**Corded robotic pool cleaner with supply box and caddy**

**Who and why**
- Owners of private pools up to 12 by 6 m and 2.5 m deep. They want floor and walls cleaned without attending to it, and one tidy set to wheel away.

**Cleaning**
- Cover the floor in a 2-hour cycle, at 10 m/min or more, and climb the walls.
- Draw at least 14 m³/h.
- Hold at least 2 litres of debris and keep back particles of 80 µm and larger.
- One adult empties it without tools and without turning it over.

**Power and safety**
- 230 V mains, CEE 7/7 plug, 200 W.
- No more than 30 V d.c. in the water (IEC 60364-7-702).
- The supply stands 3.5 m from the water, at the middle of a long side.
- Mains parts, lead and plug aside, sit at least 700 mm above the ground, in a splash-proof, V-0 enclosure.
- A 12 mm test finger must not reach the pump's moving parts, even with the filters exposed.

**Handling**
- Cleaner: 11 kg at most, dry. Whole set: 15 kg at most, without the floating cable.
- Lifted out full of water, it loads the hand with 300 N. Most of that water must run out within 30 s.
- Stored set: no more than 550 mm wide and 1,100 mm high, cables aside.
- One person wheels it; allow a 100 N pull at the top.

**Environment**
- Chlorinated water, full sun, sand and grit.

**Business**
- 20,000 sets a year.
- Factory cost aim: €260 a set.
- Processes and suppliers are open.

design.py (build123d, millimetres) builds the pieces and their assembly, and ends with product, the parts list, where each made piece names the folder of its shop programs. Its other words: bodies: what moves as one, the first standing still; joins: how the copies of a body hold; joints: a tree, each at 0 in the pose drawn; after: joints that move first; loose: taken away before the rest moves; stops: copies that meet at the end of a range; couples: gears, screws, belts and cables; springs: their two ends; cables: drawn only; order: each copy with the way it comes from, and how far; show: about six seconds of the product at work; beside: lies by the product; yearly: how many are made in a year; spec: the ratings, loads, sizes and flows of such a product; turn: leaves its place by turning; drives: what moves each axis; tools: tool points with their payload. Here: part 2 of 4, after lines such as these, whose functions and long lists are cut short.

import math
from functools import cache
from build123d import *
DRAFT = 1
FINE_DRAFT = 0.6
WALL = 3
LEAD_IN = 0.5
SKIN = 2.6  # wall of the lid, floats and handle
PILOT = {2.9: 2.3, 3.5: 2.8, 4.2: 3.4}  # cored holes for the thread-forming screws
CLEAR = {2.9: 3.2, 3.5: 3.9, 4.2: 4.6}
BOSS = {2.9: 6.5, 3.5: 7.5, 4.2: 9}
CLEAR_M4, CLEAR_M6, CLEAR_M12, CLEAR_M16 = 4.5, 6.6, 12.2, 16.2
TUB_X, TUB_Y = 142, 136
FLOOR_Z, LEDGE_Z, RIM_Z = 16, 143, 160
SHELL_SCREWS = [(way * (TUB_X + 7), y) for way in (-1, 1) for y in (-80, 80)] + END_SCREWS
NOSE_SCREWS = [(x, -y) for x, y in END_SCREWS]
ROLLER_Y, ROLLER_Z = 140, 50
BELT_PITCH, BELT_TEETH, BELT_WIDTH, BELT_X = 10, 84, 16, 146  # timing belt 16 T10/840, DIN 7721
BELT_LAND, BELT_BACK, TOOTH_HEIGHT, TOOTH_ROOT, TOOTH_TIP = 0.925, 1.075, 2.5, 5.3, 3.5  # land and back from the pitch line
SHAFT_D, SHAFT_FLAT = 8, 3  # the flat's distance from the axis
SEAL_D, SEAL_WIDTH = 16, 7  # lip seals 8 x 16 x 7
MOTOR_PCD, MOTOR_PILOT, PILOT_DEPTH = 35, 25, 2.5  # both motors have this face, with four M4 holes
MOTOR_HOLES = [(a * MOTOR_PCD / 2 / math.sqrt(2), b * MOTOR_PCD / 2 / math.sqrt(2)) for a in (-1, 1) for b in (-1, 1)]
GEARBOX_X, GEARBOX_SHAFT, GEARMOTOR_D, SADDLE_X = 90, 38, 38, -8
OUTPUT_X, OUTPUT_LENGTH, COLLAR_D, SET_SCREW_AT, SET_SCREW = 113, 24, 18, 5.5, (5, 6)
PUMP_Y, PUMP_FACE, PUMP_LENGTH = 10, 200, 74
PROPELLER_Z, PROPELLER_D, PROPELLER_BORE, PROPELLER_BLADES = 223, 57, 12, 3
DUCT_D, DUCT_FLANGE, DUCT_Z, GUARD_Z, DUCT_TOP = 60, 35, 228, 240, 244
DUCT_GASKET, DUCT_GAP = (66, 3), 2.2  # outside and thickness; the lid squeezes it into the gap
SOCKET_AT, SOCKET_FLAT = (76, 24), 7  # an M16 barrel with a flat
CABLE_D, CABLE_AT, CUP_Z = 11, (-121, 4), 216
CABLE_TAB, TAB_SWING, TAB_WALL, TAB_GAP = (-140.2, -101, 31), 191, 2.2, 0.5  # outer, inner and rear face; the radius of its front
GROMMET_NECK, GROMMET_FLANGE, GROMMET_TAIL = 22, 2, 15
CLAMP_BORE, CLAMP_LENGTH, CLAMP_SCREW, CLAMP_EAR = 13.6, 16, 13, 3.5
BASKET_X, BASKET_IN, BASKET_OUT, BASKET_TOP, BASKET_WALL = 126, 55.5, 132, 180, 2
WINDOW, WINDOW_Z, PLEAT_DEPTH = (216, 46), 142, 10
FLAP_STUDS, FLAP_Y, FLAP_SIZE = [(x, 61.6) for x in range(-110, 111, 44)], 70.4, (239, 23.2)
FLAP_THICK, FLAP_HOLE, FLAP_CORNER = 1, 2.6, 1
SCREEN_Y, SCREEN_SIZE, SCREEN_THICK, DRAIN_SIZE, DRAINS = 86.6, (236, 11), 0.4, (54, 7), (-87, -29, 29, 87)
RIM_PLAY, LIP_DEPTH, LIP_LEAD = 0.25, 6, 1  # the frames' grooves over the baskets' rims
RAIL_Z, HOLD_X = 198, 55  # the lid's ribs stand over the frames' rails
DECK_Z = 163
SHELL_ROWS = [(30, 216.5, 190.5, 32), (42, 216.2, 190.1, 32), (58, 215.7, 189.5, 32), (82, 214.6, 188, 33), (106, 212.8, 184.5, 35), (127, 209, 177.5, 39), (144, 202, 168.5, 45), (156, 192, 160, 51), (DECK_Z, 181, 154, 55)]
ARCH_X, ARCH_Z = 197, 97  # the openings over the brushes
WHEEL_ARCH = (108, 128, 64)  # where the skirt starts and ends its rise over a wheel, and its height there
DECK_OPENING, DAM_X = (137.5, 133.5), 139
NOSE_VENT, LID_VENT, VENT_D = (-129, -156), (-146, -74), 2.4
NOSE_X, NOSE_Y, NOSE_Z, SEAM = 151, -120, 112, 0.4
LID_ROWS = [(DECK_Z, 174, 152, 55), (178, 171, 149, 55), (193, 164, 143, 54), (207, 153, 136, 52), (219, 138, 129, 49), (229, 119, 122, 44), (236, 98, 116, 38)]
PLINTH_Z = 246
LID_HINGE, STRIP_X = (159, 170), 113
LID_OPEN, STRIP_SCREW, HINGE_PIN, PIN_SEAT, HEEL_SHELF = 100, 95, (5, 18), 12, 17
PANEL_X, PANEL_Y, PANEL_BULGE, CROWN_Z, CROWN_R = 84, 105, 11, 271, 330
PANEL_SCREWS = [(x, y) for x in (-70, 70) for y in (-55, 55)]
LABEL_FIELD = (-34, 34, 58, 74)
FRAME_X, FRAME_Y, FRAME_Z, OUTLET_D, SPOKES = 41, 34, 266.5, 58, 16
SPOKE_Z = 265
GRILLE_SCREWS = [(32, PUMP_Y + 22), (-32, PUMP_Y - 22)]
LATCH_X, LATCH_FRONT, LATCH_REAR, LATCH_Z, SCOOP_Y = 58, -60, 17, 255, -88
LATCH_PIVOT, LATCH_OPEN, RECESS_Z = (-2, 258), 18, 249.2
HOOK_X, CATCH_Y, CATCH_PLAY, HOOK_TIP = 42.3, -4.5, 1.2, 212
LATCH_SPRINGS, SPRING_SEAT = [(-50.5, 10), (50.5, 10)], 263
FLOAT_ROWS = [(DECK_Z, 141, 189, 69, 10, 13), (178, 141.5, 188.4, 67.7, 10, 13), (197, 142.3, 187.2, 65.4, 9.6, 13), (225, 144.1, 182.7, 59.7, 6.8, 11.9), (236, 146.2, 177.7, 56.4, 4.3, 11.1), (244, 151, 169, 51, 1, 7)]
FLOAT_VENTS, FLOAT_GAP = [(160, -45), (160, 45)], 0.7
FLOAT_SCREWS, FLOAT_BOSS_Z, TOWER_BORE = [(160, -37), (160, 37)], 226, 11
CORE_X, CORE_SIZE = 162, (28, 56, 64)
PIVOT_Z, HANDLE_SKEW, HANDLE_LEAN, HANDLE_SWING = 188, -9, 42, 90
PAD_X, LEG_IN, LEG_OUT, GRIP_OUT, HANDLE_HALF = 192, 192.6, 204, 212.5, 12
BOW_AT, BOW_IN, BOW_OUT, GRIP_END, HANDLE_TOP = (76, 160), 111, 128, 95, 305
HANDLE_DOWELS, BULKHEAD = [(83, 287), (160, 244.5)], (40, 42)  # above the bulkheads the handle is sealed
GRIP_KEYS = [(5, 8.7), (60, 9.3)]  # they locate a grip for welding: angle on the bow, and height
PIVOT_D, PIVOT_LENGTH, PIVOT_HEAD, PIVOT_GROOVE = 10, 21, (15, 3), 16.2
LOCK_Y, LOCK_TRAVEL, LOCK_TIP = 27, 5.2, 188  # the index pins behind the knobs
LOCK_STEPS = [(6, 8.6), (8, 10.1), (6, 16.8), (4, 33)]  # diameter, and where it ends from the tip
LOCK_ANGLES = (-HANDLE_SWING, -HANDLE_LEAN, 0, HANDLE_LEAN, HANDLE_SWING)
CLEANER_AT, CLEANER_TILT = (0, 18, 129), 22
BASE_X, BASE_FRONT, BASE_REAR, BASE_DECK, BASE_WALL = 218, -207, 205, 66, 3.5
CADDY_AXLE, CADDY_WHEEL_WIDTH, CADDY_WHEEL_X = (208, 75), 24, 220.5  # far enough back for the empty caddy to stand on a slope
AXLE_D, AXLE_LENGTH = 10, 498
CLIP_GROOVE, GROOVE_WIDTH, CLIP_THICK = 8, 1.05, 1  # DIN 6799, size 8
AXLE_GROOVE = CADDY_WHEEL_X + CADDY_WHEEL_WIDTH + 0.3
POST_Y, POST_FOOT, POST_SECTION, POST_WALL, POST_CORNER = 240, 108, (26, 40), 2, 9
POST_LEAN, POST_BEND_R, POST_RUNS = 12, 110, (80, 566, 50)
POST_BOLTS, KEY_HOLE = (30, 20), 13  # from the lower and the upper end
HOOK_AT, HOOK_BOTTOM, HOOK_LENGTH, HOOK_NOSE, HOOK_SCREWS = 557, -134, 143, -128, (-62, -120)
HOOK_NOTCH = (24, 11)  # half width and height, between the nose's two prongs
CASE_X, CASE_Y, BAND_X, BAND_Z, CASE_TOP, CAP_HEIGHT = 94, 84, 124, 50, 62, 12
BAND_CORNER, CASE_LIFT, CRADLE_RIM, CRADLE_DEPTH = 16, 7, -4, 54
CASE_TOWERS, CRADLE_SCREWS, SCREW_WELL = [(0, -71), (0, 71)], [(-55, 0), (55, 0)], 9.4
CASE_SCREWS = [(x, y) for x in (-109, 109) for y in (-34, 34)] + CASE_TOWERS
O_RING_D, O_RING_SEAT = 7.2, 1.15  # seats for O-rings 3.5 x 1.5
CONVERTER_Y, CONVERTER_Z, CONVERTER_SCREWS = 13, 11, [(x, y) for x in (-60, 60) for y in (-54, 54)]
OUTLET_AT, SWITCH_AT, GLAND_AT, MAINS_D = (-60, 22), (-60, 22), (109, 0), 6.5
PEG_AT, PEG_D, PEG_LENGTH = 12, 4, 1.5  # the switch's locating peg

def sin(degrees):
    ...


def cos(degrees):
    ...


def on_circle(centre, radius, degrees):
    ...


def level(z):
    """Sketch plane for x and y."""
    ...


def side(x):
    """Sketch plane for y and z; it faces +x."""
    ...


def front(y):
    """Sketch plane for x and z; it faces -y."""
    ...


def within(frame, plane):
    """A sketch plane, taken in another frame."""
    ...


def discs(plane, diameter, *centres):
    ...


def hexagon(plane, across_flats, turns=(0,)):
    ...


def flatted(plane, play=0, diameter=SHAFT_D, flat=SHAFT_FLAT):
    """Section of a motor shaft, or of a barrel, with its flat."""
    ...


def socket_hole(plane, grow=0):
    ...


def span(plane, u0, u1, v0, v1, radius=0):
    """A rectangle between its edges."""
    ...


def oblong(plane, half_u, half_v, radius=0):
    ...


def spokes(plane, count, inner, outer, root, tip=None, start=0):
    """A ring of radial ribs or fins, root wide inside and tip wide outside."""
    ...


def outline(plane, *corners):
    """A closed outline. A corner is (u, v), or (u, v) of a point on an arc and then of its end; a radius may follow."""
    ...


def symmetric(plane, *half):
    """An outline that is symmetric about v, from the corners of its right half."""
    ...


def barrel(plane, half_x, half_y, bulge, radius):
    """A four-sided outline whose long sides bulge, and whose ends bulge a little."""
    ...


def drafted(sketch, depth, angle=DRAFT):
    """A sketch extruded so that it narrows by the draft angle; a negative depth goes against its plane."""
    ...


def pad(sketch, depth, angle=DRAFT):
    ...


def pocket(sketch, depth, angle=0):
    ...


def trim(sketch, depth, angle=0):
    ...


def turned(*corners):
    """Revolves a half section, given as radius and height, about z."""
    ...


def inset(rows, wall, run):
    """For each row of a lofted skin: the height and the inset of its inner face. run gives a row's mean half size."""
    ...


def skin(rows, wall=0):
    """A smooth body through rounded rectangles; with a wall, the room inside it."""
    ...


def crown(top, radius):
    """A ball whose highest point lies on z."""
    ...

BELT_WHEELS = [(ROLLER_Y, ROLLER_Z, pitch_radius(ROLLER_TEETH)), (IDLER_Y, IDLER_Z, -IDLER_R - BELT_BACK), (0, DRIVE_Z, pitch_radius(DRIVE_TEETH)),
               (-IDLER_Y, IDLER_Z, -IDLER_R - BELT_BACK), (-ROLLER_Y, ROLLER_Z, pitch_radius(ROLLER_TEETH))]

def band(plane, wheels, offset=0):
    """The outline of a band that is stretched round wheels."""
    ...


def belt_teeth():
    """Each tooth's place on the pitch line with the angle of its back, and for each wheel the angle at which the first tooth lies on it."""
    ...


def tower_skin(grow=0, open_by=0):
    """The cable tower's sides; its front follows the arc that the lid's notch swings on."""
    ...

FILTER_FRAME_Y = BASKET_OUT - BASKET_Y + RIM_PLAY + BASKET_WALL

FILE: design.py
def make_filter_frame():
    """Lies on the basket and carries the upper panel; its two rails stiffen it and are its grips.
    The basket's long walls stand in its grooves, whose outer lips hold them against the pressure of a loaded filter."""
    x, y = BASKET_X - BASKET_WALL - RIM_PLAY, (BASKET_OUT - BASKET_IN) / 2
    with BuildPart() as frame:
        pad(oblong(level(0), x, FILTER_FRAME_Y, 1), BASKET_WALL)
        for way in (1, -1):
            pad(span(level(0), 1 - x, x - 1, way * (y + RIM_PLAY), way * FILTER_FRAME_Y), -LIP_DEPTH)
        chamfer(frame.edges().filter_by(Axis.X).group_by(Axis.Z)[0].sort_by(Axis.Y)[1:3], LIP_LEAD)
        pad(oblong(level(0), x, y - BASKET_WALL - RIM_PLAY, 1), -LIP_DEPTH)
        pocket(oblong(level(-LIP_DEPTH), x - BASKET_WALL, y - 2 * BASKET_WALL - RIM_PLAY, 1), LIP_DEPTH, DRAFT)
        pocket(oblong(level(0), WINDOW[0] / 2, WINDOW[1] / 2, 4), BASKET_WALL)
        for way in (1, -1):
            pad(span(level(BASKET_WALL), -WINDOW[0] / 2, WINDOW[0] / 2, way * (WINDOW[1] / 2 + 2), way * (WINDOW[1] / 2 + 4)), RAIL_Z - BASKET_TOP - BASKET_WALL, FINE_DRAFT)
    return frame.part


def make_sump_screen():
    """Woven mesh of 60 um, welded under the sump's openings."""
    with BuildPart() as screen:
        extrude(oblong(level(0), SCREEN_SIZE[0] / 2, SCREEN_SIZE[1] / 2, FLAP_CORNER), SCREEN_THICK)
    return screen.part


def make_inlet_flap():
    """The flow bends it open; it drops onto its seat when the pump stops, and keeps the dirt in."""
    with BuildPart() as flap:
        extrude(span(level(0), -FLAP_SIZE[0] / 2, FLAP_SIZE[0] / 2, FLAP_Y - FLAP_SIZE[1] / 2, FLAP_Y + FLAP_SIZE[1] / 2, FLAP_CORNER), FLAP_THICK)
        pocket(discs(level(0), FLAP_HOLE, *FLAP_STUDS), FLAP_THICK)
    return flap.part


# ---------------------------------------------------------------- shell, lid and handle


@cache
def shell_skin(wall=0):
    return skin(SHELL_ROWS, wall)


def shell_body(wall=0):
    """The skin with the shelf that the hinge strip stands on."""
    with BuildPart() as body:
        add(shell_skin(wall))
        pad(span(level(DECK_Z - wall), wall - STRIP_X - 7, STRIP_X + 7 - wall, TUB_Y - 10, LID_HINGE[0] + HEEL_SHELF - wall, 6 - wall), -48, -3)
    return body.part


def brush_arch(grow=0):
    """The opening under both ends of the shell."""
    return drafted(symmetric(front(220), (ARCH_X + 2 + grow, 20), (ARCH_X + grow, ARCH_Z + grow, 12)), 440, 0)


def wheel_arches(grow=0):
    """The skirt's corners stay inside the tyres' circle while the cleaner turns from floor to wall, and leave the wheels' screws free."""
    start, end, top = WHEEL_ARCH
    low = SHELL_ROWS[0][0]
    return [drafted(outline(side(-220), (way * (start - grow), low), (way * (end - grow), top + grow, 20), (way * 220, top + grow), (way * 220, low)), 440, 0) for way in (1, -1)]


def deck_opening():
    return drafted(oblong(level(RIM_Z - 1), *DECK_OPENING, 3), 6, 0)


FLOAT_TOWERS = [(way * x, y) for way in (1, -1) for x, y in FLOAT_SCREWS]
STRIP_SCREWS = [(way * STRIP_SCREW, LID_HINGE[0] + 1) for way in (1, -1)]


def make_shell():
    with BuildPart() as shell:
        add(shell_body())
        add(shell_body(WALL), mode=Mode.SUBTRACT)
        add([brush_arch(), *wheel_arches()], mode=Mode.SUBTRACT)
        add(deck_opening(), mode=Mode.SUBTRACT)
        pocket(span(level(ARCH_Z - 1), -NOSE_X - SEAM, NOSE_X + SEAM, NOSE_Y + SEAM, -220), 80)
        # Hollow towers reach up into the side floats
        pad(discs(level(DECK_Z), TOWER_BORE + 5, *FLOAT_TOWERS), FLOAT_BOSS_Z - DECK_Z)
        pocket(discs(level(RIM_Z), TOWER_BORE, *FLOAT_TOWERS), FLOAT_BOSS_Z - WALL - RIM_Z, DRAFT)
        pocket(discs(level(FLOAT_BOSS_Z), CLEAR[4.2], *FLOAT_TOWERS), -WALL)
        pad(discs(level(RIM_Z), BOSS[3.5], *STRIP_SCREWS), -9)
        pocket(discs(level(DECK_Z), PILOT[3.5], *STRIP_SCREWS), -10.6, FINE_DRAFT)
        pocket(discs(level(DECK_Z), CLEAR[4.2], *SHELL_SCREWS), -WALL)
    return shell.part


def make_nose():
    with BuildPart() as nose:
        add(shell_skin())
        add(shell_skin(WALL), mode=Mode.SUBTRACT)
        trim(span(level(NOSE_Z), -NOSE_X, NOSE_X, NOSE_Y, -220), 80)
        add(deck_opening(), mode=Mode.SUBTRACT)
        pocket(discs(level(DECK_Z), CLEAR[4.2], *NOSE_SCREWS), -WALL)
        pocket(discs(level(DECK_Z), VENT_D, NOSE_VENT), -12, -DRAFT)
    return nose.part


def make_hinge_strip():
    y, z = LID_HINGE
    seat = DECK_Z + WALL
    with BuildPart() as strip:
        pad(span(level(DECK_Z), -STRIP_X, STRIP_X, y - 5, y + 7), 12)
        fillet(strip.faces().sort_by(Axis.Z)[-1].edges().filter_by(Axis.X), 3)
        pocket(span(level(DECK_Z), 6.5 - STRIP_SCREW, STRIP_SCREW - 6.5, y - 2.6, y + 4.6, 1), 9.4, DRAFT)
        pocket(discs(level(seat), 7.2, *STRIP_SCREWS), 12, -DRAFT)
        pocket(discs(level(seat), CLEAR[3.5], *STRIP_SCREWS), -WALL)
        for way in (1, -1):
            pocket(span(level(DECK_Z), way * (STRIP_SCREW + 4.5), way * (STRIP_X - 2), y - 2.6, y + 4.6, 1), 3.2, DRAFT)
            pocket(span(level(DECK_Z), way * (STRIP_SCREW + 5), way * (STRIP_X - 2), y + 3.7, y + 5.3), 7.5, DRAFT)
            pocket(discs(side(way * STRIP_X), HINGE_PIN[0] - 0.1, (y, z)), -way * PIN_SEAT)
    return strip.part


@cache
def lid_dome(wall=0):
    return skin(LID_ROWS, wall)


def lid_body(wall=0):
    """The dome with the plinth that frames the centre panel."""
    with BuildPart() as body:
        add(lid_dome(wall))
        pad(barrel(level(PLINTH_Z - wall), PANEL_X + 6 - wall / 2, PANEL_Y + 6 - wall / 2, PANEL_BULGE, 33 - wall / 2), -22, -18)
    return body.part


def float_rooms(gap):
    return [Rot(0, 0, turn) * float_skin(level, -gap) for turn in (0, 180)]


KNUCKLE_X, KNUCKLE_THICK, KNUCKLE_R = STRIP_X + 0.4, 5.5, 5.5


def make_lid():
    y, z = LID_HINGE
    heel_y = 4.4
    heel_z = (DECK_Z - z + heel_y * sin(LID_OPEN)) / cos(LID_OPEN)
    with BuildPart() as lid:
        add(lid_body())
        # Four ribs hold the filters down against the flow, two dams wall the pump's room off from the floats, and two gussets back the lugs
        ribs = [drafted(span(level(PLINTH_Z), x - 1.2, x + 1.2, way * (BASKET_IN + 3), way * (BASKET_OUT - 2)), RAIL_Z + 0.5 - PLINTH_Z, FINE_DRAFT) for x in (-HOLD_X, HOLD_X) for way in (1, -1)]
        # Hinge lugs; their heels meet the shell when the lid stands open
        for way in (1, -1):
            lug = outline(side(way * KNUCKLE_X), (y - 16, z - KNUCKLE_R), (y, z - KNUCKLE_R), (*on_circle((y, z), KNUCKLE_R, -45), y + KNUCKLE_R, z), (y + heel_y, z + heel_z), (y - 16, z + heel_z))
            extrude(lug, way * KNUCKLE_THICK)
            pocket(discs(side(way * KNUCKLE_X), HINGE_PIN[0] + 0.25, (y, z)), way * KNUCKLE_THICK)
            ribs.append(drafted(span(level(218), way * (DAM_X - 1.2), way * (DAM_X + 1.2), -y, y), DECK_Z - 218, FINE_DRAFT))
            ribs.append(drafted(span(level(210), way * (KNUCKLE_X + 1.5), way * (KNUCKLE_X + 4), TUB_Y, y), z - 3 - 210, FINE_DRAFT))
        add(lid_body(SKIN) - ribs, mode=Mode.SUBTRACT)
        # Notches for the side floats, and for the cable tower, which stands in for the dam there
        add([*float_rooms(FLOAT_GAP), tower_skin(TAB_GAP, 20)], mode=Mode.SUBTRACT)
        pocket(span(level(PLINTH_Z), -56, 56, PUMP_Y - 42, PUMP_Y + 38, 10), -SKIN - 1)
        pocket(discs(level(PLINTH_Z), CLEAR[3.5], *PANEL_SCREWS), -SKIN - 1)
        pocket(discs(level(RAIL_Z), VENT_D, LID_VENT), 20, DRAFT)
    return lid.part


PANEL_WALL, LATCH_WALL = 2.2, 2.4


def recess_plan(z, grow):
    """The U-shaped well of the latch, which runs out forward into a finger scoop."""
    out, frame = LATCH_X + 1 + grow, FRAME_X + 0.4 - grow
    return symmetric(level(z), (out - 7, SCOOP_Y - grow, 24 + grow), (out, -20), (out, LATCH_REAR + 3 + grow, 2 + grow), (frame, LATCH_REAR + 3 + grow), (frame, PUMP_Y - FRAME_Y - 0.4 + grow, 7 - grow))


def frame_plan(z, grow=0):
    return span(level(z), -FRAME_X - grow, FRAME_X + grow, PUMP_Y - FRAME_Y - grow, PUMP_Y + FRAME_Y + grow, 7 + grow)


def panel_body(wall=0):
    with BuildPart() as body:
        pad(barrel(level(PLINTH_Z - bool(wall)), PANEL_X - wall, PANEL_Y - wall, PANEL_BULGE, 28 - wall), 30, 6)
        add(crown(CROWN_Z - wall, CROWN_R - wall), mode=Mode.INTERSECT)
        if not wall:
            fillet(body.faces().filter_by(GeomType.SPHERE).edges(), 2)
        pocket(frame_plan(FRAME_Z - wall, wall + 0.6), 12)
        pocket(recess_plan(RECESS_Z - wall, wall), 30, -DRAFT)
    return body.part


STUB_D, STUB_END = 5.6, 35


def make_panel():
    ceiling = FRAME_Z - PANEL_WALL
    with BuildPart() as panel:
        add(panel_body())
        add(panel_body(PANEL_WALL), mode=Mode.SUBTRACT)
        add(drafted(span(level(PLINTH_Z), *LABEL_FIELD, 2), 30, 0) - crown(CROWN_Z - 0.4, CROWN_R), mode=Mode.SUBTRACT)
        add(drafted(discs(level(PLINTH_Z), BOSS[3.5] - 0.3, *PANEL_SCREWS), 20, -DRAFT) & crown(CROWN_Z - 1, CROWN_R - 1))
        pocket(discs(level(PLINTH_Z), PILOT[3.5], *PANEL_SCREWS), 10, FINE_DRAFT)
        pad(discs(level(ceiling + 1), BOSS[3.5], *GRILLE_SCREWS), -11)
        pocket(discs(level(FRAME_Z), PILOT[3.5], *GRILLE_SCREWS), -10.6, FINE_DRAFT)
        pocket(discs(level(FRAME_Z), OUTLET_D + 4.6, (0, PUMP_Y)), -PANEL_WALL - 0.5)
        # For the latch: bearing notches, hook slots, spring pegs and two rests
        y, z = LATCH_PIVOT
        for way in (1, -1):
            notch = outline(side(way * (STUB_END - 0.5)), (y - 3, z), (y, z - 3, y + 3, z), (y + 3.2, CROWN_Z), (y - 3.2, CROWN_Z))
            pocket(notch, way * 8)
            pocket(span(level(RECESS_Z), way * (HOOK_X - 0.5), way * (HOOK_X + LATCH_WALL + 0.5), y - 19.5, y - 2.2), -PANEL_WALL - 0.5)
            pad(span(level(RECESS_Z), way * 24, way * 26, LATCH_FRONT + 0.5, LATCH_FRONT + 8), LATCH_Z - RECESS_Z)
        pad(discs(level(RECESS_Z), 4.6, *LATCH_SPRINGS), 2.5, 10)
    return panel.part


def make_grille():
    pump, top, bottom = (0, PUMP_Y), FRAME_Z + WALL, DUCT_TOP + DUCT_GAP
    with BuildPart() as grille:
        pad(frame_plan(FRAME_Z), WALL)
        pad(discs(level(FRAME_Z), OUTLET_D + 4, pump), bottom - FRAME_Z, FINE_DRAFT)
        for end in (top, bottom):
            pocket(discs(level(SPOKE_Z), OUTLET_D, pump), end - SPOKE_Z, -FINE_DRAFT)
        centred = Plane((*pump, SPOKE_Z))
        pad(spokes(centred, SPOKES, 4.5, OUTLET_D / 2 + 0.5, 1.4), top - SPOKE_Z)
        pad(discs(centred, 12), top - SPOKE_Z)
        pocket(discs(Plane((*pump, top)), 6), -2.5, DRAFT)
        pocket(discs(level(top), CLEAR[3.5], *GRILLE_SCREWS), -WALL)
        pocket(discs(level(top), 7.6, *GRILLE_SCREWS), -1)
        # Fingers keep the latch's stubs in their notches
        for way in (1, -1):
            pad(span(level(FRAME_Z), way * 37, way * 39.5, LATCH_PIVOT[0] - 2.6, LATCH_PIVOT[0] + 2.6), LATCH_PIVOT[1] + 3 - FRAME_Z)
    return grille.part


def latch_body(wall=0):
    out, inner, tip, rear = LATCH_X - wall, HOOK_X + wall, LATCH_FRONT + wall, LATCH_REAR - wall
    gap = PUMP_Y - FRAME_Y - 3 - wall
    with BuildPart() as body:
        plan = outline(level(LATCH_Z - bool(wall)), (0, tip, out - 4.5, tip + 4, 7 - wall), (out - 1, -22, out, rear), (inner, rear), (inner, gap, 6 + wall),
                       (-inner, gap, 6 + wall), (-inner, rear), (-out, rear), (1 - out, -22, 4.5 - out, tip + 4, 7 - wall))
        pad(plan, 20)
        add(crown(CROWN_Z + 0.5 - wall, CROWN_R - wall), mode=Mode.INTERSECT)
    return body.part


def make_latch():
    """The lid brings its hooks down on an arc from the rear; their long ramps meet the wings' edges and rock it open."""
    y, z = LATCH_PIVOT
    tooth = DUCT_Z - CATCH_PLAY
    with BuildPart() as latch:
        add(latch_body())
        add(latch_body(LATCH_WALL), mode=Mode.SUBTRACT)
        add(drafted(discs(level(SPRING_SEAT), 8.4, *LATCH_SPRINGS), 5, 0) & crown(CROWN_Z - 0.5, CROWN_R))
        pad(discs(level(SPRING_SEAT), 4.6, *LATCH_SPRINGS), -2.5, 10)
        for way in (1, -1):
            extrude(discs(side(way * STUB_END), STUB_D, (y, z)), way * (HOOK_X + 1 - STUB_END))
            hook = outline(side(way * HOOK_X), (y - 13, LATCH_Z), (y - 12, HOOK_TIP), (y - 10.5, HOOK_TIP), (CATCH_Y + 3.5, tooth - 1.5), (CATCH_Y + 3.5, tooth), (CATCH_Y - 1, tooth), (CATCH_Y - 0.5, LATCH_Z))
            add(drafted(hook, way * LATCH_WALL, 0) & drafted(span(level(LATCH_Z), way * HOOK_X, way * (HOOK_X + LATCH_WALL), y - 20, y + 10), HOOK_TIP - LATCH_Z, FINE_DRAFT))
    return latch.part


PIVOT_FRAME = Plane((0, 0, PIVOT_Z)).rotated((0, 0, HANDLE_SKEW))
LOCK_HOLES = [on_circle((0, 0), LOCK_Y, 90 + angle) for angle in LOCK_ANGLES]
PAD_WALL, STOP_Y = 3.6, 30


def pad_plane(x):
    """Sketch plane square to the handle's axis, which is the x axis of a side float."""
    return within(Pos(0, 0, PIVOT_Z), side(x))


def float_level(z):
    """Sketch plane for the cleaner's x and y in a side float."""
    return within(Rot(0, 0, -HANDLE_SKEW), level(z))


def pad_outline(x, wall=0):
    radius, foot = LOCK_Y + 7 - wall, DECK_Z - PIVOT_Z - bool(wall)
    return outline(pad_plane(x), (-radius - 0.6, foot), (radius + 0.6, foot), on_circle((0, 0), radius, 2), (0, radius, *on_circle((0, 0), radius, 178)))


def float_skin(plane_at, wall=0):
    """A smooth body through the right side float's rows; with a wall, the room inside it."""
    sections = []
    for (_, x0, x1, y, bulge, radius), (z, step) in zip(FLOAT_ROWS, inset(FLOAT_ROWS, wall, lambda row: (row[2] - row[1] + row[3]) / 3)):
        x0, x1, y, radius = x0 + step, x1 - step, y - step, radius - step
        sections.append(outline(plane_at(z), (x0, y, radius), (x0, -y, radius), (x1 - bulge, -y, radius), (x1, 0, x1 - bulge, y, radius)))
    return loft(sections, mode=Mode.PRIVATE)


def float_body(wall=0):
    """The right side float, with the flat pad that the handle turns on."""
    with BuildPart() as body:
        add(float_skin(float_level, wall))
        face = PAD_X - PAD_WALL * wall / SKIN
        boss = drafted(pad_outline(face, wall), 170 - face, 0)
        add(boss & drafted(oblong(level(DECK_Z - 1), face, 60), 70, FINE_DRAFT) if wall else boss)
    return body.part


def make_side_float():
    """A flooded cover over its foam core."""
    top = FLOAT_ROWS[-1][0]
    with BuildPart() as pod:
        add(float_body())
        add(float_body(SKIN), mode=Mode.SUBTRACT)
        pad(discs(float_level(top - 1.5), BOSS[4.2], *FLOAT_SCREWS), FLOAT_BOSS_Z - top + 1.5)
        pocket(discs(float_level(FLOAT_BOSS_Z), PILOT[4.2], *FLOAT_SCREWS), 14.5, FINE_DRAFT)
        pocket(discs(float_level(top), 2.4, *FLOAT_VENTS), -SKIN - 0.5)  # they let the air out
        x, y = FLOAT_VENTS[1]
        pocket(span(float_level(top), x - 0.6, x + 0.6, 4 - y, y - 4), -0.4)  # seam along the top
        pocket(discs(pad_plane(PAD_X), PIVOT_D + 0.25), -5)
        pocket(discs(pad_plane(PAD_X), LOCK_STEPS[0][0] + 0.3, *LOCK_HOLES), -5)
        for way in (1, -1):
            pad(span(pad_plane(PAD_X), way * (STOP_Y - 2), way * (STOP_Y + 2), -HANDLE_HALF, -HANDLE_HALF - 12.4), 8)  # the handle's stops
    return pod.part


def make_float_core():
    """Closed-cell foam that trims the cleaner in the water."""
    with BuildPart() as core:
        Box(*CORE_SIZE, align=(Align.CENTER, Align.CENTER, Align.MIN))
    return core.part


def seam_at(x, radius=BOW_OUT):
    """The angle at which the bow's corner passes x."""
    return math.degrees(math.acos((x - BOW_AT[0]) / radius))


def handle_outline(z, wall=0):
    inner, outer, end = BOW_IN + wall, BOW_OUT - wall, GRIP_END - wall
    bar, collar = BOW_AT[1] + BOW_IN + wall, HANDLE_TOP - wall
    knee = (LEG_IN + wall, 45)
    tangent = math.degrees(math.atan2(knee[1] - BOW_AT[1], knee[0] - BOW_AT[0]) + math.acos(inner / math.dist(knee, BOW_AT)))
    return symmetric(level(z), (BOW_AT[0], bar), (*on_circle(BOW_AT, inner, 45), *on_circle(BOW_AT, inner, tangent)), (*knee, 200), (LEG_IN + wall, wall - HANDLE_HALF), (LEG_OUT - wall, wall - HANDLE_HALF),
                     on_circle(BOW_AT, outer, 0), (*on_circle(BOW_AT, outer, 45), *on_circle(BOW_AT, outer, seam_at(end, outer))), (end, collar), (77 + wall / 2, collar, 7 - wall), (69 + wall / 2, collar - 11, 6 + wall))


# For pivot pin, lock pin and lock spring: height, diameter, inner end and length
HANDLE_BORES = [(0, PIVOT_D - 0.04, LEG_IN - 1, 14), (LOCK_Y, LOCK_STEPS[0][0] + 0.3, LEG_IN - 1, 5), (LOCK_Y, LOCK_STEPS[1][0] + 1, LEG_OUT - SKIN - 1, 5)]


def under_grip(point):
    """Whether a point of the handle's outline lies on a grip's seam."""
    x = abs(point.X)
    return x > GRIP_END - 1 and (math.dist((x, point.Y), BOW_AT) > BOW_OUT - 1 if point.Y > BOW_AT[1] else x > LEG_OUT - 1)


def make_handle_half():
    """Two of these are welded face to face into a hollow, buoyant bow."""
    ceiling = HANDLE_HALF - SKIN
    with BuildPart() as half:
        extrude(handle_outline(0), HANDLE_HALF, taper=DRAFT)
        fillet([edge for edge in half.faces().sort_by(Axis.Z)[-1].edges() if not under_grip(edge @ 0.5)], 3.5)
        pocket(handle_outline(0, SKIN), ceiling, DRAFT)
        for way in (1, -1):
            pad(span(level(ceiling), way * (LEG_IN + 1.5), way * (LEG_OUT - 1.5), *BULKHEAD), -ceiling)
            pad(span(level(ceiling), way * (LEG_IN + 1.5), way * (LOCK_TIP + LOCK_STEPS[0][1] + 0.09), LOCK_Y - 9, LOCK_Y + 9), -ceiling, FINE_DRAFT)  # guides the lock pin
            pad(span(level(ceiling), way * 30, way * 31.8, BOW_AT[1] + BOW_IN + 1.5, BOW_AT[1] + BOW_OUT + 4.5), -ceiling)
            pad(discs(level(ceiling), 6.4, *[(way * x, y) for x, y in HANDLE_DOWELS]), -ceiling)
            for angle, height in GRIP_KEYS:
                pad(spokes(Plane((way * BOW_AT[0], BOW_AT[1], 0)), 1, BOW_OUT - 1, BOW_OUT + 1.2, 12, start=90 - way * (90 - angle)), height)
            for y, diameter, x, length in HANDLE_BORES:
                pocket(discs(side(way * x), diameter, (y, 0)), way * length)
        pad(discs(level(0), 3, *HANDLE_DOWELS), -3)
        pocket(discs(level(0), 3.1, *[(-x, y) for x, y in HANDLE_DOWELS]), ceiling, FINE_DRAFT)
    return half.part


GRIP_WALL = 2.5


def grip_body(wall=0):
    """The right grip: a strip along the leg that swells into a float chamber round the corner."""
    lap = 1 if wall else 0.5
    out, seam, end, foot = GRIP_OUT - wall, BOW_OUT - lap, GRIP_END - lap, wall - HANDLE_HALF
    rise = BOW_OUT + GRIP_OUT - LEG_OUT - wall
    with BuildPart() as body:
        plan = outline(level(0), (LEG_OUT - lap, foot), (out, foot + 0.1, 3.5 - wall), on_circle(BOW_AT, rise, 0), (*on_circle(BOW_AT, rise, 10), *on_circle(BOW_AT, rise, 21 + wall / 3), 6 + wall), (210 - wall * 1.2, 227, 6 - wall),
                       (169 - wall * 0.7, 277 - wall * 0.7, end, HANDLE_TOP - wall), on_circle(BOW_AT, seam, seam_at(end, seam)), (*on_circle(BOW_AT, seam, 45), *on_circle(BOW_AT, seam, 0)))
        extrude(plan, HANDLE_HALF + 2, both=True)
        half = HANDLE_HALF + 1.3 - 1.3 * wall
        trim(span(side(GRIP_END - 2), -60, 400, -half, half), 130, FINE_DRAFT)
        back = [edge for edge in body.edges() if min(abs(v.Z) for v in edge.vertices()) > 5 and len({v.Z > 0 for v in edge.vertices()}) == 1 and on_grip_back(edge @ 0.5)]
        fillet(back, 3.2 - wall * 0.9)
    return body.part


def on_grip_back(point):
    """Whether a point of the grip's outline lies on its outer side, and not on the seam or the open end."""
    beyond = math.dist((point.X, point.Y), BOW_AT) - BOW_OUT if point.Y > BOW_AT[1] else point.X - LEG_OUT
    return beyond > 0.5 and point.X > GRIP_END + 1


def make_grip():
    """Its rim lies on the handle's drafted sides all round, and is hot-plate welded to them."""
    seam = outline(level(0), (0, -30), (LEG_OUT, -30), on_circle(BOW_AT, BOW_OUT, 0), (*on_circle(BOW_AT, BOW_OUT, 45), *on_circle(BOW_AT, BOW_OUT, seam_at(GRIP_END))), (GRIP_END, HANDLE_TOP + 10), (0, HANDLE_TOP + 10))
    with BuildPart() as grip:
        add(grip_body())
        for way in (1, -1):
            pocket(seam, way * (HANDLE_HALF + 3), DRAFT)
        bulkhead = drafted(span(side(GRIP_OUT), *BULKHEAD, -HANDLE_HALF, HANDLE_HALF), LEG_OUT - GRIP_OUT - 2)
        add(grip_body(GRIP_WALL) - bulkhead, mode=Mode.SUBTRACT)
        pocket(discs(side(GRIP_OUT), LOCK_STEPS[3][0] + 0.3, (LOCK_Y, 0)), -GRIP_WALL - 0.5)
    return grip.part


KNOB_X, KNOB_R = GRIP_OUT + 0.3, 9


def make_knob():
    """Pressed onto the knurled stem of its lock pin."""
    seat, bore = LOCK_TIP + LOCK_STEPS[3][1] - KNOB_X, LOCK_STEPS[3][0] / 2 - 0.045
    with BuildPart() as knob:
        turned((bore, 0), (4.2, 0), (4.4, 6), (6.4, 6), (6.8, 0), (KNOB_R, 0), (KNOB_R - 0.2, 5), (6.6, 9.5, 1.5, 11.4), (0, 11.4), (0, seat), (bore, seat))
    return knob.part


PIN_POINT = 0.6


def lock_pin_section():
    corners, start = [(0, 0), (LOCK_STEPS[0][0] / 2 - PIN_POINT, 0)], PIN_POINT
    for diameter, end in LOCK_STEPS:
        corners += [(diameter / 2, start), (diameter / 2, end)]
        start = end
    return [*corners, (0, start)]


def make_lock_pin():
    """z = 0 is the tip that drops into the side float."""
    with BuildPart() as pin:
        turned(*lock_pin_section())
    return pin.part


def make_pivot_pin():
    """z = 0 is the underside of its head; the groove takes a DIN 6799 size 8 clip."""
    shank, groove, head = PIVOT_D / 2, CLIP_GROOVE / 2, PIVOT_HEAD[0] / 2
    groove_end = -PIVOT_GROOVE - GROOVE_WIDTH
    with BuildPart() as pin:
        turned((0, -PIVOT_LENGTH), (shank - PIN_POINT, -PIVOT_LENGTH), (shank, PIN_POINT - PIVOT_LENGTH), (shank, groove_end), (groove, groove_end), (groove, -PIVOT_GROOVE), (shank, -PIVOT_GROOVE),
               (shank, 0), (head, 0), (head, PIVOT_HEAD[1] - PIN_POINT), (head - PIN_POINT, PIVOT_HEAD[1]), (0, PIVOT_HEAD[1]))
    return pin.part


def coil(outer, wire, length):
    with BuildPart() as spring:
        extrude(discs(level(0), outer), length)
        pocket(discs(level(0), outer - 2 * wire), length)
    return spring.part


LATCH_SPRING = (7.6, 0.9, SPRING_SEAT - RECESS_Z)  # outside, wire and fitted length
LOCK_SPRING = (7.8, 0.6, GRIP_OUT - GRIP_WALL - LOCK_TIP - LOCK_STEPS[1][1])


def make_latch_spring():
    return coil(*LATCH_SPRING)


def make_lock_spring():
    return coil(*LOCK_SPRING)


# ---------------------------------------------------------------- caddy and supply box

CLEANER = Location(CLEANER_AT, (CLEANER_TILT, 0, 0))
FRONT_AXLE, REAR_AXLE = [(CLEANER * Pos(0, y, ROLLER_Z)).position for y in (-ROLLER_Y, ROLLER_Y)]
SHELF_Z = REAR_AXLE.Z - ROLLER_Z - 4
WELL_DEPTH, WELL_LENGTH, WELL_CHEEK, WELL_OUT = 10, 80, 192.5, 205  # each of the cleaner's wheels stands in a well
WELLS = [(FRONT_AXLE, 154, 5, 20), (REAR_AXLE, 170.2, DRAFT, 36)]  # axle, inner face, draft and height of its block
RAMP, SKIRT_Z = (-60, 116), 34
HAND_HOLE = (48, -194, -156, 12)  # half width, front, rear and corner radius


def hand_hole(z, grow=0):
    x, y0, y1, radius = HAND_HOLE
    return span(level(z), -x - grow, x + grow, y0 - grow, y1 + grow, radius + grow)


def base_body(wall=0):
    floor = -bool(wall)
    with BuildPart() as body:
        pad(span(level(floor), wall - BASE_X, BASE_X - wall, BASE_FRONT + wall, BASE_REAR - wall, 45 - wall), SHELF_Z + 5, 2)
        steps = outline(side(-BASE_X), (-250, floor), (250, floor), (250, SHELF_Z - wall), (RAMP[1] + wall * 0.3, SHELF_Z - wall, 20 - wall), (RAMP[0] + wall * 0.3, BASE_DECK - wall, 30 + wall), (-250, BASE_DECK - wall))
        trim(steps, 2 * BASE_X)
        rim = [edge for edge in body.edges() if min(v.Z for v in edge.vertices()) > BASE_DECK - wall - 1 and (abs((edge @ 0.5).X) > 170 or abs((edge @ 0.5).Y) > 190)]
        fillet(rim, 6 - wall)
        # Beam for the axle, tongue for the post, toe plate, and the wells with their chocks and outer cheeks
        pad(span(level(floor), wall - BASE_X, BASE_X - wall, 100, CADDY_AXLE[0] + 24 - wall, 12 - wall), CADDY_AXLE[1] + 25 - wall - floor, 2)
        pad(span(level(floor), wall - 84, 84 - wall, 150, POST_Y + 28 - wall, 42 - wall), SHELF_Z - wall - floor)
        pad(span(level(BASE_DECK - 8 - wall), wall - 138, 138 - wall, BASE_FRONT + 3 + wall, -145 - wall, 6 - wall), 13, 3)
        for way in (1, -1):
            for axle, inner, draft, height in WELLS:
                top, half = axle.Z - ROLLER_Z + WELL_DEPTH - wall, WELL_LENGTH / 2 - wall
                pad(span(level(top), way * (inner + wall), way * (WELL_OUT - wall), axle.Y - half, axle.Y + half, 6 - wall), -height, -draft)
                tyre = drafted(discs(side(0), 2 * (ROLLER_Z + 1 + wall), (axle.Y, axle.Z + 1)), way * BASE_X, 0)
                add(tyre & drafted(span(level(top - WELL_DEPTH - 1), way * 145, way * (WELL_CHEEK + wall), axle.Y - 45, axle.Y + 45), WELL_DEPTH + 2, -3), mode=Mode.SUBTRACT)
        # Collar round the hand hole, and the post's socket
        pocket(hand_hole(BASE_DECK - 18 - wall, wall), 30, -2)
        if wall:
            pocket(post_section(Plane((0, POST_Y, POST_FOOT - wall)), wall + 0.1), 80, -FINE_DRAFT)
    return body.part


def base_relief(grow=0):
    """The skirt rises behind the front feet, so that the caddy can be tipped onto its wheels."""
    return drafted(outline(side(-BASE_X - 5), (-130 - grow, -5), (280, -5), (280, SKIRT_Z + grow), (-80 - grow, SKIRT_Z + grow)), 2 * BASE_X + 10, 0)


def post_section(plane, grow=0):
    return oblong(plane, POST_SECTION[1] / 2 + grow, POST_SECTION[0] / 2 + grow, POST_CORNER + grow)

def make_caddy_base():
    with BuildPart() as base:
        add(base_body())
        for way in (1, -1):
            pad(discs(side(way * (BASE_X - 4)), AXLE_D + 8, CADDY_AXLE), way * (CADDY_WHEEL_X - 0.4 - BASE_X + 4))
        add(base_body(BASE_WALL), mode=Mode.SUBTRACT)
        add(base_relief(), mode=Mode.SUBTRACT)
        pocket(hand_hole(BASE_DECK - 23), 6)
        # Ribs under both decks, and drain slots in the ramp
        for x, y, z in ((BASE_X - 13, -80, BASE_DECK), (172, 135, SHELF_Z), (BASE_X - 13, 175, SHELF_Z)):
            pad(span(level(z - WALL), -x, x, y - 1.1, y + 1.1), -22, FINE_DRAFT)
        for x in range(-150, 151, 60):
            pad(span(level(SHELF_Z - WALL), x - 1.1, x + 1.1, RAMP[1] + 8, BASE_REAR - 9), -20, FINE_DRAFT)
        for x in (-90, 90):
            pad(span(level(BASE_DECK - WALL), x - 1.1, x + 1.1, -140, RAMP[0] - 8), -20, FINE_DRAFT)
        for x in (-13, 13):
            pad(span(level(SHELF_Z - WALL), x - 1.4, x + 1.4, RAMP[1] + 8, POST_Y + 23), POST_FOOT + WALL - SHELF_Z, FINE_DRAFT)  # they brace the post's socket
        for x in range(-120, 121, 60):
            pocket(span(level(BASE_DECK), x - 14, x + 14, -20, 80, 12), SHELF_Z)
        pocket(post_section(Plane((0, POST_Y, POST_FOOT)), 0.1), SHELF_Z, -FINE_DRAFT)
        pocket(discs(front(POST_Y + 25), CLEAR_M6, (0, POST_FOOT + POST_BOLTS[0])), 45)
        pocket(discs(front(POST_Y + 30), KEY_HOLE, (0, POST_FOOT + POST_BOLTS[0])), 10)
        pocket(discs(side(-CADDY_WHEEL_X), AXLE_D - 0.06, CADDY_AXLE), 2 * CADDY_WHEEL_X)
    return base.part


def make_caddy_wheel():
    """A ribbed disc wheel."""
    radius, bore, width = CADDY_AXLE[1], AXLE_D / 2 + 0.15, CADDY_WHEEL_WIDTH
    with BuildPart() as wheel:
        turned((bore, width / 2), (bore + 0.13, 0), (bore + 3, 0), (bore + 3.3, 10.5), (radius - 4, 10.5), (radius - 3.7, 0), (radius - 0.3, 0, 1.5), (radius, width / 2), (radius - 0.3, width, 1.5),
               (radius - 3.7, width), (radius - 4, 13.5), (bore + 3.3, 13.5), (bore + 3, width), (bore + 0.13, width))
        pad(spokes(level(13.5), 8, bore + 2, radius - 3, 2.2), 8)
        pad(spokes(level(10.5), 8, bore + 2, radius - 3, 2.2, start=22.5), -8)
    return wheel.part


AXLE_CHAMFER = 0.6


def make_caddy_axle():
    """Its grooves take DIN 6799 size 8 clips."""
    radius, end, groove_end = AXLE_D / 2, AXLE_LENGTH / 2, AXLE_GROOVE + GROOVE_WIDTH
    half = [(radius, AXLE_GROOVE), (CLIP_GROOVE / 2, AXLE_GROOVE), (CLIP_GROOVE / 2, groove_end), (radius, groove_end), (radius, end - AXLE_CHAMFER), (radius - AXLE_CHAMFER, end), (0, end)]
    with BuildPart() as axle:
        turned(*half, *[(r, -z) for r, z in half[::-1]])
    return axle.part


def post_frames():
    """The frames at the start and the end of the post's three straights; z runs up the post."""
    frames, frame = [], Pos(0, POST_Y, POST_FOOT)
    for run, bend in zip(POST_RUNS, (POST_LEAN, -2 * POST_LEAN, 0)):
        frames += [frame, frame * Pos(0, 0, run)]
        centre = -math.copysign(POST_BEND_R, bend)
        frame = frames[-1] * Pos(0, centre, 0) * Rot(bend, 0, 0) * Pos(0, -centre, 0)
    return frames


POST_FRAMES = post_frames()
HOOK = POST_FRAMES[2] * Pos(0, 0, HOOK_AT)
SUPPLY = POST_FRAMES[5] * Pos(0, 0, CASE_LIFT)


def make_post():
    points = [frame.position for frame in POST_FRAMES]
    with BuildPart() as post:
        with BuildLine() as path:
            for k in (0, 2, 4):
                run = Line(points[k], points[k + 1])
                if k < 4:
                    TangentArc(points[k + 1], points[k + 2], tangent=run % 1)
        sweep(post_section(Plane(POST_FRAMES[0])), path.line)
        sweep(post_section(Plane(POST_FRAMES[0]), -POST_WALL), path.line, mode=Mode.SUBTRACT)
        for frame, z in ((POST_FRAMES[0], POST_BOLTS[0]), (POST_FRAMES[5], -POST_BOLTS[1])):
            pocket(discs(within(frame, front(20)), CLEAR_M6, (0, z)), 40)
        pocket(discs(within(HOOK, side(-25)), PILOT[4.2], *[(0, z) for z in HOOK_SCREWS]), 50)
    return post.part


CHEEK_X = POST_SECTION[1] / 2 + 4


def hook_body(wall=0):
    """Arm and nose of the cable hook; z runs up the post."""
    low = HOOK_BOTTOM - bool(wall)
    with BuildPart() as body:
        arm = outline(side(-20), (-8, low), (-8, -62 - wall), (-29 + wall, -70 - wall, 12 - wall), (-36 + wall, -97 - wall, 14 + wall), (-62, -108 - wall, 20 + wall), (-110, -108 - wall), (-110, low))
        extrude(arm, 20 * 2)
        trim(oblong(level(low), 15.5 - wall, 150), HOOK_LENGTH, DRAFT)
        nose = drafted(span(level(low), wall - 31.5, 31.5 - wall, wall + HOOK_NOSE, -94 - wall, 7 - wall), 68 - wall, 2)
        add(nose & drafted(symmetric(front(-80), (34, low), (32 - wall, -68.5 - wall, 18 - wall)), 60, 0) & drafted(outline(side(-40), (-80, low), (-80, -68.2 - wall), (wall - 125, -68.2 - wall, 22 - wall), (wall - 130, low)), 80, 0))
    return body.part


def post_room(grow=0, reach=10):
    """The room that the post takes in the hook's saddle, open to the rear."""
    x, y = POST_SECTION[1] / 2 + grow, POST_SECTION[0] / 2 + grow
    return drafted(symmetric(level(HOOK_BOTTOM - 5), (x - 0.07, -y, POST_CORNER + grow), (x + (2 * y + reach) * sin(FINE_DRAFT) - 0.07, y + reach)), HOOK_LENGTH + 10, 0)


def hook_notch(grow=0):
    x, height = HOOK_NOTCH
    return drafted(symmetric(front(HOOK_NOSE + 8), (x + 1 + grow, HOOK_BOTTOM), (x + grow, HOOK_BOTTOM + height + grow, 2)), 10, 0)


def make_hook():
    with BuildPart() as hook:
        y = POST_SECTION[0] / 2
        pad(symmetric(level(HOOK_BOTTOM), (CHEEK_X, -y - 4, POST_CORNER + 4), (CHEEK_X, y)), HOOK_LENGTH, FINE_DRAFT)
        add(hook_body())
        add(hook_body(WALL), mode=Mode.SUBTRACT)
        add([post_room(), hook_notch()], mode=Mode.SUBTRACT)
        pocket(discs(side(-30), CLEAR[4.2], *[(0, z) for z in HOOK_SCREWS]), 60)
    return hook.part


CRADLE_X, BAND_HALF, CRADLE_CREASE = CASE_X + 4, 76, -26


def cradle_body(wall=0):
    top, low = CRADLE_RIM + bool(wall), wall - CRADLE_DEPTH
    with BuildPart() as body:
        tub = drafted(symmetric(front(CASE_Y), (CRADLE_X - 1.5 - wall, low + 8, 30 - wall), (CRADLE_X - wall, top)), 2 * CASE_Y, 0)
        add(tub & drafted(oblong(level(top), CRADLE_X + 1, CASE_Y - 6 - wall, 9 - wall), low - top, 5))
        if not wall:
            add(tub & drafted(oblong(level(top), CRADLE_X + 1.6, CASE_Y - 5.4, 9.6), CRADLE_CREASE - top, 5))  # the crease runs on round its ends
        belly = drafted(symmetric(side(-CASE_X), (CASE_Y - 9 - wall, low, 6 - wall), (CASE_Y - 0.8 - wall, CRADLE_CREASE), (CASE_Y - wall, top)), 2 * CASE_X, 0)
        add(belly & drafted(oblong(level(top), BAND_HALF - wall, CASE_Y + 5), low - top, DRAFT))
        if wall:
            pocket(post_section(level(-CRADLE_DEPTH), wall + 0.6), CRADLE_DEPTH - CASE_LIFT + wall, FINE_DRAFT)
        pocket(discs(level(-CRADLE_DEPTH), SCREW_WELL + 1.6 * wall, *CRADLE_SCREWS), CRADLE_DEPTH + CRADLE_RIM - WALL + wall, DRAFT)
    return body.part


def make_cradle():
    with BuildPart() as cradle:
        add(cradle_body())
        for way in (1, -1):
            # Plates front and rear, and lips at the sides, locate the supply box
            pad(span(level(CRADLE_RIM), -34, 34, way * (CASE_Y - 2), way * (CASE_Y + 1.5)), -21)
            plate = drafted(span(level(CRADLE_RIM - 2), -28, 28, way * (CASE_Y - 0.4), way * (CASE_Y + 2.4)), 12)
            add(plate & drafted(symmetric(front(CASE_Y + 3), (27, CRADLE_RIM - 2), (26, CRADLE_RIM + 10, 3)), 2 * CASE_Y + 6, 0))
            pad(span(level(CRADLE_RIM), way * (CASE_X + 1), way * CRADLE_X, 10 - CASE_Y, CASE_Y - 10), 8.5)
        ribs = [drafted(span(level(1 - CRADLE_DEPTH), x - 1.2, x + 1.2, -CASE_Y, CASE_Y), 42, FINE_DRAFT) for x in (-13, 13)]  # they brace the post's socket
        add(cradle_body(WALL) - ribs, mode=Mode.SUBTRACT)
        pocket(discs(level(CRADLE_RIM), CLEAR[3.5], *CRADLE_SCREWS), -WALL)
        pocket(post_section(level(-CASE_LIFT), 0.1), CASE_LIFT - CRADLE_DEPTH, -FINE_DRAFT)
        pocket(discs(front(20), CLEAR_M6, (0, -CASE_LIFT - POST_BOLTS[1])), 40)
        pocket(discs(front(CASE_Y + 5), KEY_HOLE, (0, -CASE_LIFT - POST_BOLTS[1])), 15)
    return cradle.part


def band_plan(z, wall=0):
    return oblong(level(z), BAND_X - wall, CASE_Y - wall, BAND_CORNER - wall)


def case_body(wall=0):
    """A tub whose top spreads into two carrying ledges."""
    top = CASE_TOP + bool(wall)
    with BuildPart() as body:
        pad(band_plan(top, wall), wall - top)
        trim(symmetric(front(CASE_Y), (CASE_X - 1 - wall, wall), (CASE_X - wall, BAND_Z + wall, 7 + wall), (BAND_X + 1, BAND_Z + wall), (BAND_X + 1, top)), 2 * CASE_Y)
    return body.part


OUTLET_PLANE = Plane((-CASE_X - 1, *OUTLET_AT), x_dir=(0, -1, 0), z_dir=(1, 0, 0))
PEG_HOLE = (SWITCH_AT[0] + PEG_AT, SWITCH_AT[1])


def make_supply_case():
    converter = [(x, CONVERTER_Y + y) for x, y in CONVERTER_SCREWS]
    with BuildPart() as case:
        add(case_body())
        add(case_body(WALL), mode=Mode.SUBTRACT)
        pocket(span(level(0), -85, 85, -CASE_Y - 2, 2.2 - CASE_Y, 1.5), 31, DRAFT)  # the field in its front
        for x in (-61, 61):
            for way in (1, -1):
                pad(span(level(0), x - 8, x + 8, way * (CASE_Y - 5.5), way * (CASE_Y - 2.3)), CRADLE_RIM)  # feet
        pad(discs(level(WALL), SCREW_WELL + 4.6, *CASE_TOWERS), BAND_Z)
        pocket(discs(level(0), SCREW_WELL, *CASE_TOWERS), BAND_Z, DRAFT)
        pad(discs(level(0), BOSS[3.5], *CRADLE_SCREWS), CRADLE_RIM)
        pad(discs(level(WALL), BOSS[3.5], *CRADLE_SCREWS), 6.5)
        pocket(discs(level(CRADLE_RIM), PILOT[3.5], *CRADLE_SCREWS), 11.2, FINE_DRAFT)
        pad(discs(level(WALL), BOSS[3.5], *converter), CONVERTER_Z - WALL)
        pocket(discs(level(CONVERTER_Z), PILOT[3.5], *converter), -8.8, FINE_DRAFT)
        pocket(discs(level(BAND_Z), CLEAR[3.5], *CASE_SCREWS), WALL)
        pocket(discs(level(BAND_Z + WALL), O_RING_D, *CASE_SCREWS), -O_RING_SEAT)
        pocket(discs(level(BAND_Z), CLEAR_M12, GLAND_AT), WALL)
        pocket(socket_hole(OUTLET_PLANE), 6)
        pocket(discs(side(CASE_X + 1), CLEAR_M12, SWITCH_AT), -6)
        pocket(discs(side(CASE_X + 1), PEG_D + 0.2, PEG_HOLE), -PEG_LENGTH - 1.7)
    return case.part


CAP_Z, CAP_CROWN = CASE_TOP + 2, 1500
FOAM_THICK, FOAM_INSETS = 3, (0.2, 3.8)  # the gasket


def cap_body(wall=0):
    with BuildPart() as body:
        pad(band_plan(CAP_Z - bool(wall), wall), 30)
        add(crown(CAP_Z + CAP_HEIGHT + 3 - wall, CAP_CROWN), mode=Mode.INTERSECT)
        fillet(body.faces().filter_by(GeomType.SPHERE).edges(), 4 - wall)
    return body.part


def make_supply_lid():
    seat = BAND_Z + WALL
    with BuildPart() as cap:
        add(cap_body())
        add(cap_body(WALL), mode=Mode.SUBTRACT)
        add(drafted(discs(level(seat), BOSS[3.5] + 0.5, *CASE_SCREWS), 30, -FINE_DRAFT) & crown(CAP_Z + CAP_HEIGHT + 2, CAP_CROWN))
        add(drafted(discs(level(seat), PILOT[3.5], *CASE_SCREWS), 30, FINE_DRAFT) & crown(CAP_Z + CAP_HEIGHT + 0.4, CAP_CROWN), mode=Mode.SUBTRACT)
    return cap.part


def make_supply_gasket():
    """Self-adhesive closed-cell foam on the case's rim; drawn before the lid squeezes it by a third."""
    with BuildPart() as gasket:
        extrude(band_plan(0, FOAM_INSETS[0]), FOAM_THICK)
        pocket(band_plan(0, FOAM_INSETS[1]), FOAM_THICK)
    return gasket.part


# ---------------------------------------------------------------- bought parts


def screw(diameter, length, head, height, point):
    """A pan-head screw with a cross recess."""
    radius = diameter / 2
    with BuildPart() as part:
        turned((0, -length), (radius * (0.2 if point > 1 else 0.78), -length), (radius, point - length), (radius, 0), (head / 2, 0), (head / 2, height * 0.55), (head * 0.33, height), (0, height))
        pocket(spokes(level(height), 4, 0, head * 0.26, head * 0.13), -height * 0.6)
    return part.part


def tapping(diameter, length):
    return screw(diameter, length, 1.9 * diameter, 0.83 * diameter, 0.8 * diameter)


def make_machine_screw():
    """With a locking patch."""
    return screw(4, 8, 8, 3.1, 0.5)


def make_set_screw():
    """With a locking patch."""
    radius, length = SET_SCREW[0] / 2, SET_SCREW[1]
    with BuildPart() as part:
        turned((0, -length), (radius - 0.6, -length), (radius, 0.6 - length), (radius, 0), (0, 0))
        pocket(hexagon(level(0), 2.5), -2.3)
    return part.part


def button_screw(diameter, length, head, height, key):
    radius = diameter / 2
    with BuildPart() as part:
        turned((0, -length), (radius * 0.8, -length), (radius, diameter / 10 - length), (radius, 0), (head / 2, 0), (head / 2, height * 0.15), (head * 0.4, height * 2 / 3, head * 0.2, height), (0, height))
        pocket(hexagon(level(height), key), -height * 0.6)
    return part.part


def make_bolt():
    return button_screw(6, 45, 10.5, 3.3, 4)


def make_motor_screw():
    """With a locking patch."""
    return button_screw(4, 8, 7.6, 2.2, 2.5)


def make_nut():
    with BuildPart() as part:
        extrude(hexagon(level(0), 10), 5.2)
        pad(discs(level(5.2), 9.4), 1.8, 20)
        pocket(discs(level(0), 6), 7)
    return part.part


def make_clip():
    """Open toward +x."""
    with BuildPart() as part:
        extrude(discs(level(0), 16), CLIP_THICK)
        pocket(discs(level(0), CLIP_GROOVE), CLIP_THICK)
        pocket(span(level(0), 0, 9, -3.3, 3.3), CLIP_THICK)
    return part.part


def make_hinge_pin():
    with BuildPart() as part:
        extrude(discs(level(0), HINGE_PIN[0]), HINGE_PIN[1])
        chamfer(part.edges().filter_by(GeomType.CIRCLE), 0.4)
    return part.part


def make_belt():
    with BuildPart() as belt:
        extrude(band(side(0), BELT_WHEELS, BELT_BACK), BELT_WIDTH)
        pocket(band(side(0), BELT_WHEELS, -BELT_LAND), BELT_WIDTH)
        root, tip = 0.4 - BELT_LAND, -BELT_LAND - TOOTH_HEIGHT
        with BuildSketch(side(0)):
            with Locations(*[Location(place, angle) for place, angle in belt_teeth()[0]]):
                Polygon((tip, -TOOTH_TIP / 2), (root, -TOOTH_ROOT / 2), (root, TOOTH_ROOT / 2), (tip, TOOTH_TIP / 2), align=None)
        extrude(amount=BELT_WIDTH)
    return belt.part


def o_ring(bore, cord):
    with BuildPart() as part:
        Torus((bore + cord) / 2, cord / 2)
    return part.part


def make_lip_seal():
    outer, lip = SEAL_D / 2, SHAFT_D / 2
    with BuildPart() as part:
        turned((lip + 0.8, 0), (outer, 0), (outer, SEAL_WIDTH - 0.5), (outer - 0.5, SEAL_WIDTH), (outer - 1.2, SEAL_WIDTH), (outer - 1.2, 1.6), (lip + 1.9, 1.6), (lip + 1.7, 6), (lip + 0.6, 6), (lip, 5.2), (lip, 4.6))
    return part.part


MOTOR_TAP = 7
MOTOR_FACE = [(MOTOR_PILOT / 2 - 0.01, 0), (MOTOR_PILOT / 2 - 0.01, 1.5), (MOTOR_PILOT / 2 - LEAD_IN, 2), (SHAFT_D / 2 + 0.05, 2)]


def make_gearmotor():
    """z = 0 is its mounting face."""
    with BuildPart() as part:
        turned((0, -112), (GEARMOTOR_D / 2 - 2, -112), (GEARMOTOR_D / 2, -110), (GEARMOTOR_D / 2, -46), (21, -46), (21, 0), *MOTOR_FACE, (SHAFT_D / 2 + 0.05, -20), (0, -20))
        pocket(discs(level(0), 4, *MOTOR_HOLES), -MOTOR_TAP)
        for y in (-11, 11):
            extrude(span(level(-112), y - 0.4, y + 0.4, -2.4, 2.4), -5)  # tabs
    return part.part


def motor_shaft(start, flat_from, end):
    """Ground stainless steel; its flat starts beyond the seals, and its end is chamfered to pass their lips."""
    radius = SHAFT_D / 2 - 0.005
    with BuildPart() as part:
        turned((0, start), (radius, start), (radius, end - 1.5), (radius - 0.6, end), (0, end))
        pocket(span(level(end), SHAFT_FLAT, SHAFT_D, -SHAFT_D, SHAFT_D), flat_from - end)
    return part.part


def make_gearmotor_shaft():
    return motor_shaft(-19.8, OUTPUT_X - GEARBOX_X, GEARBOX_SHAFT)


def make_pump_motor():
    """z = 0 is its mounting face, the aluminium end bell."""
    with BuildPart() as part:
        turned((0, -PUMP_LENGTH), (24, -PUMP_LENGTH), (28.5, 4 - PUMP_LENGTH), (28.5, 0), *MOTOR_FACE, (SHAFT_D / 2 + 0.05, -12), (20.5, -12), (20.5, -60), (0, -60))
        pocket(discs(level(0), 4, *MOTOR_HOLES), -MOTOR_TAP)
        for y in (-10, 10):
            extrude(span(level(14 - PUMP_LENGTH), -31, -25, y - 0.4, y + 0.4), -5)  # tabs
    return part.part


PUMP_SHAFT_TOP = PROPELLER_Z + PROPELLER_BORE - PUMP_FACE


def make_pump_rotor():
    with BuildPart() as part:
        extrude(discs(level(-59.5), 40), 47)
        add(motor_shaft(-12.5, PROPELLER_Z - PUMP_FACE, PUMP_SHAFT_TOP))
        pocket(discs(level(PUMP_SHAFT_TOP), 4), -9)
    return part.part


SOCKET_BARREL = 14
PLUG_MOUTH = [(0, 3), (4.5, 3), (4.5, 10), (6.5, 10), (6.5, 3)]


def make_socket():
    """Sealed, two poles, with a flatted M16 x 1.5 barrel."""
    with BuildPart() as part:
        turned((0, 0), (12, 0), (12, 3), *PLUG_MOUTH[::-1])
        extrude(flatted(level(0), 0, 16, SOCKET_FLAT), -SOCKET_BARREL)
    return part.part


ELBOW_Z, ELBOW_LENGTH = 28, 34


def make_motor_plug():
    """Angled, with screw terminals; the gland nut on its -y side seals round the cable."""
    with BuildPart() as part:
        turned(*PLUG_MOUTH, (11, 3), (11, 15), (10, 16), (10, ELBOW_Z + 10, 4), (0, ELBOW_Z + 10))
        extrude(discs(front(0), 18, (0, ELBOW_Z)), ELBOW_LENGTH - 12)
        extrude(hexagon(front(12 - ELBOW_LENGTH).shift_origin((0, 12 - ELBOW_LENGTH, ELBOW_Z)), 20), 12)
    return part.part


def make_grommet():
    """z = 0 is the floor of its cup. The cable clamp grips its tail."""
    neck, tail, bore, under = GROMMET_NECK / 2, GROMMET_TAIL / 2, CABLE_D / 2, -TAB_WALL - GROMMET_FLANGE
    with BuildPart() as part:
        turned((bore, under - CLAMP_LENGTH), (tail, under - CLAMP_LENGTH), (tail, under), (neck + 3, under), (neck + 3, -TAB_WALL), (neck, -TAB_WALL), (neck, 0), (neck + 0.8, 0), (neck + 0.8, 4), (9, 9), (bore + 1, 9), (bore, 4))
    return part.part


BOOT_AT, BOOT_BEND, BOOT_LENGTH = 22, 30, 22


def make_supply_plug():
    """Moulded onto the cable."""
    with BuildPart() as part:
        turned(*PLUG_MOUTH, (9.5, 3), (9.5, 15), (9, 16), (9, BOOT_AT), (0, BOOT_AT))
        boot = Plane((0, 0, BOOT_AT - 4)).rotated((BOOT_BEND, 0, 0))
        pad(discs(boot, 16.4), BOOT_LENGTH, 3)
        for k in range(4):
            extrude(discs(boot.offset(8 + 3.4 * k), 17.6 - 0.6 * k), 2)
    return part.part


def make_switch():
    with BuildPart() as part:
        turned((0, -24), (6, -24), (6, 0), (17, 0), (17, 5), (13, 8), (3.05, 8), (3.05, -8), (0, -8))
        extrude(discs(level(0), PEG_D, (-PEG_AT, 0)), -PEG_LENGTH)
    return part.part


def make_switch_knob():
    with BuildPart() as part:
        turned((0, -8), (3, -8), (3, 8.2), (12, 8.2), (12.5, 13, 16, 17), (16, 21, 1.5), (0, 22))
    return part.part


def make_gland():
    with BuildPart() as part:
        turned((MAINS_D / 2, -8), (6, -8), (6, 5.5), (8.4, 5.5), (8.4, 16), (6, 22), (MAINS_D / 2, 22))
        extrude(hexagon(level(0), 15), 3.5)
        pocket(discs(level(0), MAINS_D), 3.5)
    return part.part


def thin_nut(diameter, across_flats, height):
    with BuildPart() as part:
        extrude(hexagon(level(0), across_flats), height)
        pocket(discs(level(0), diameter), height)
    return part.part
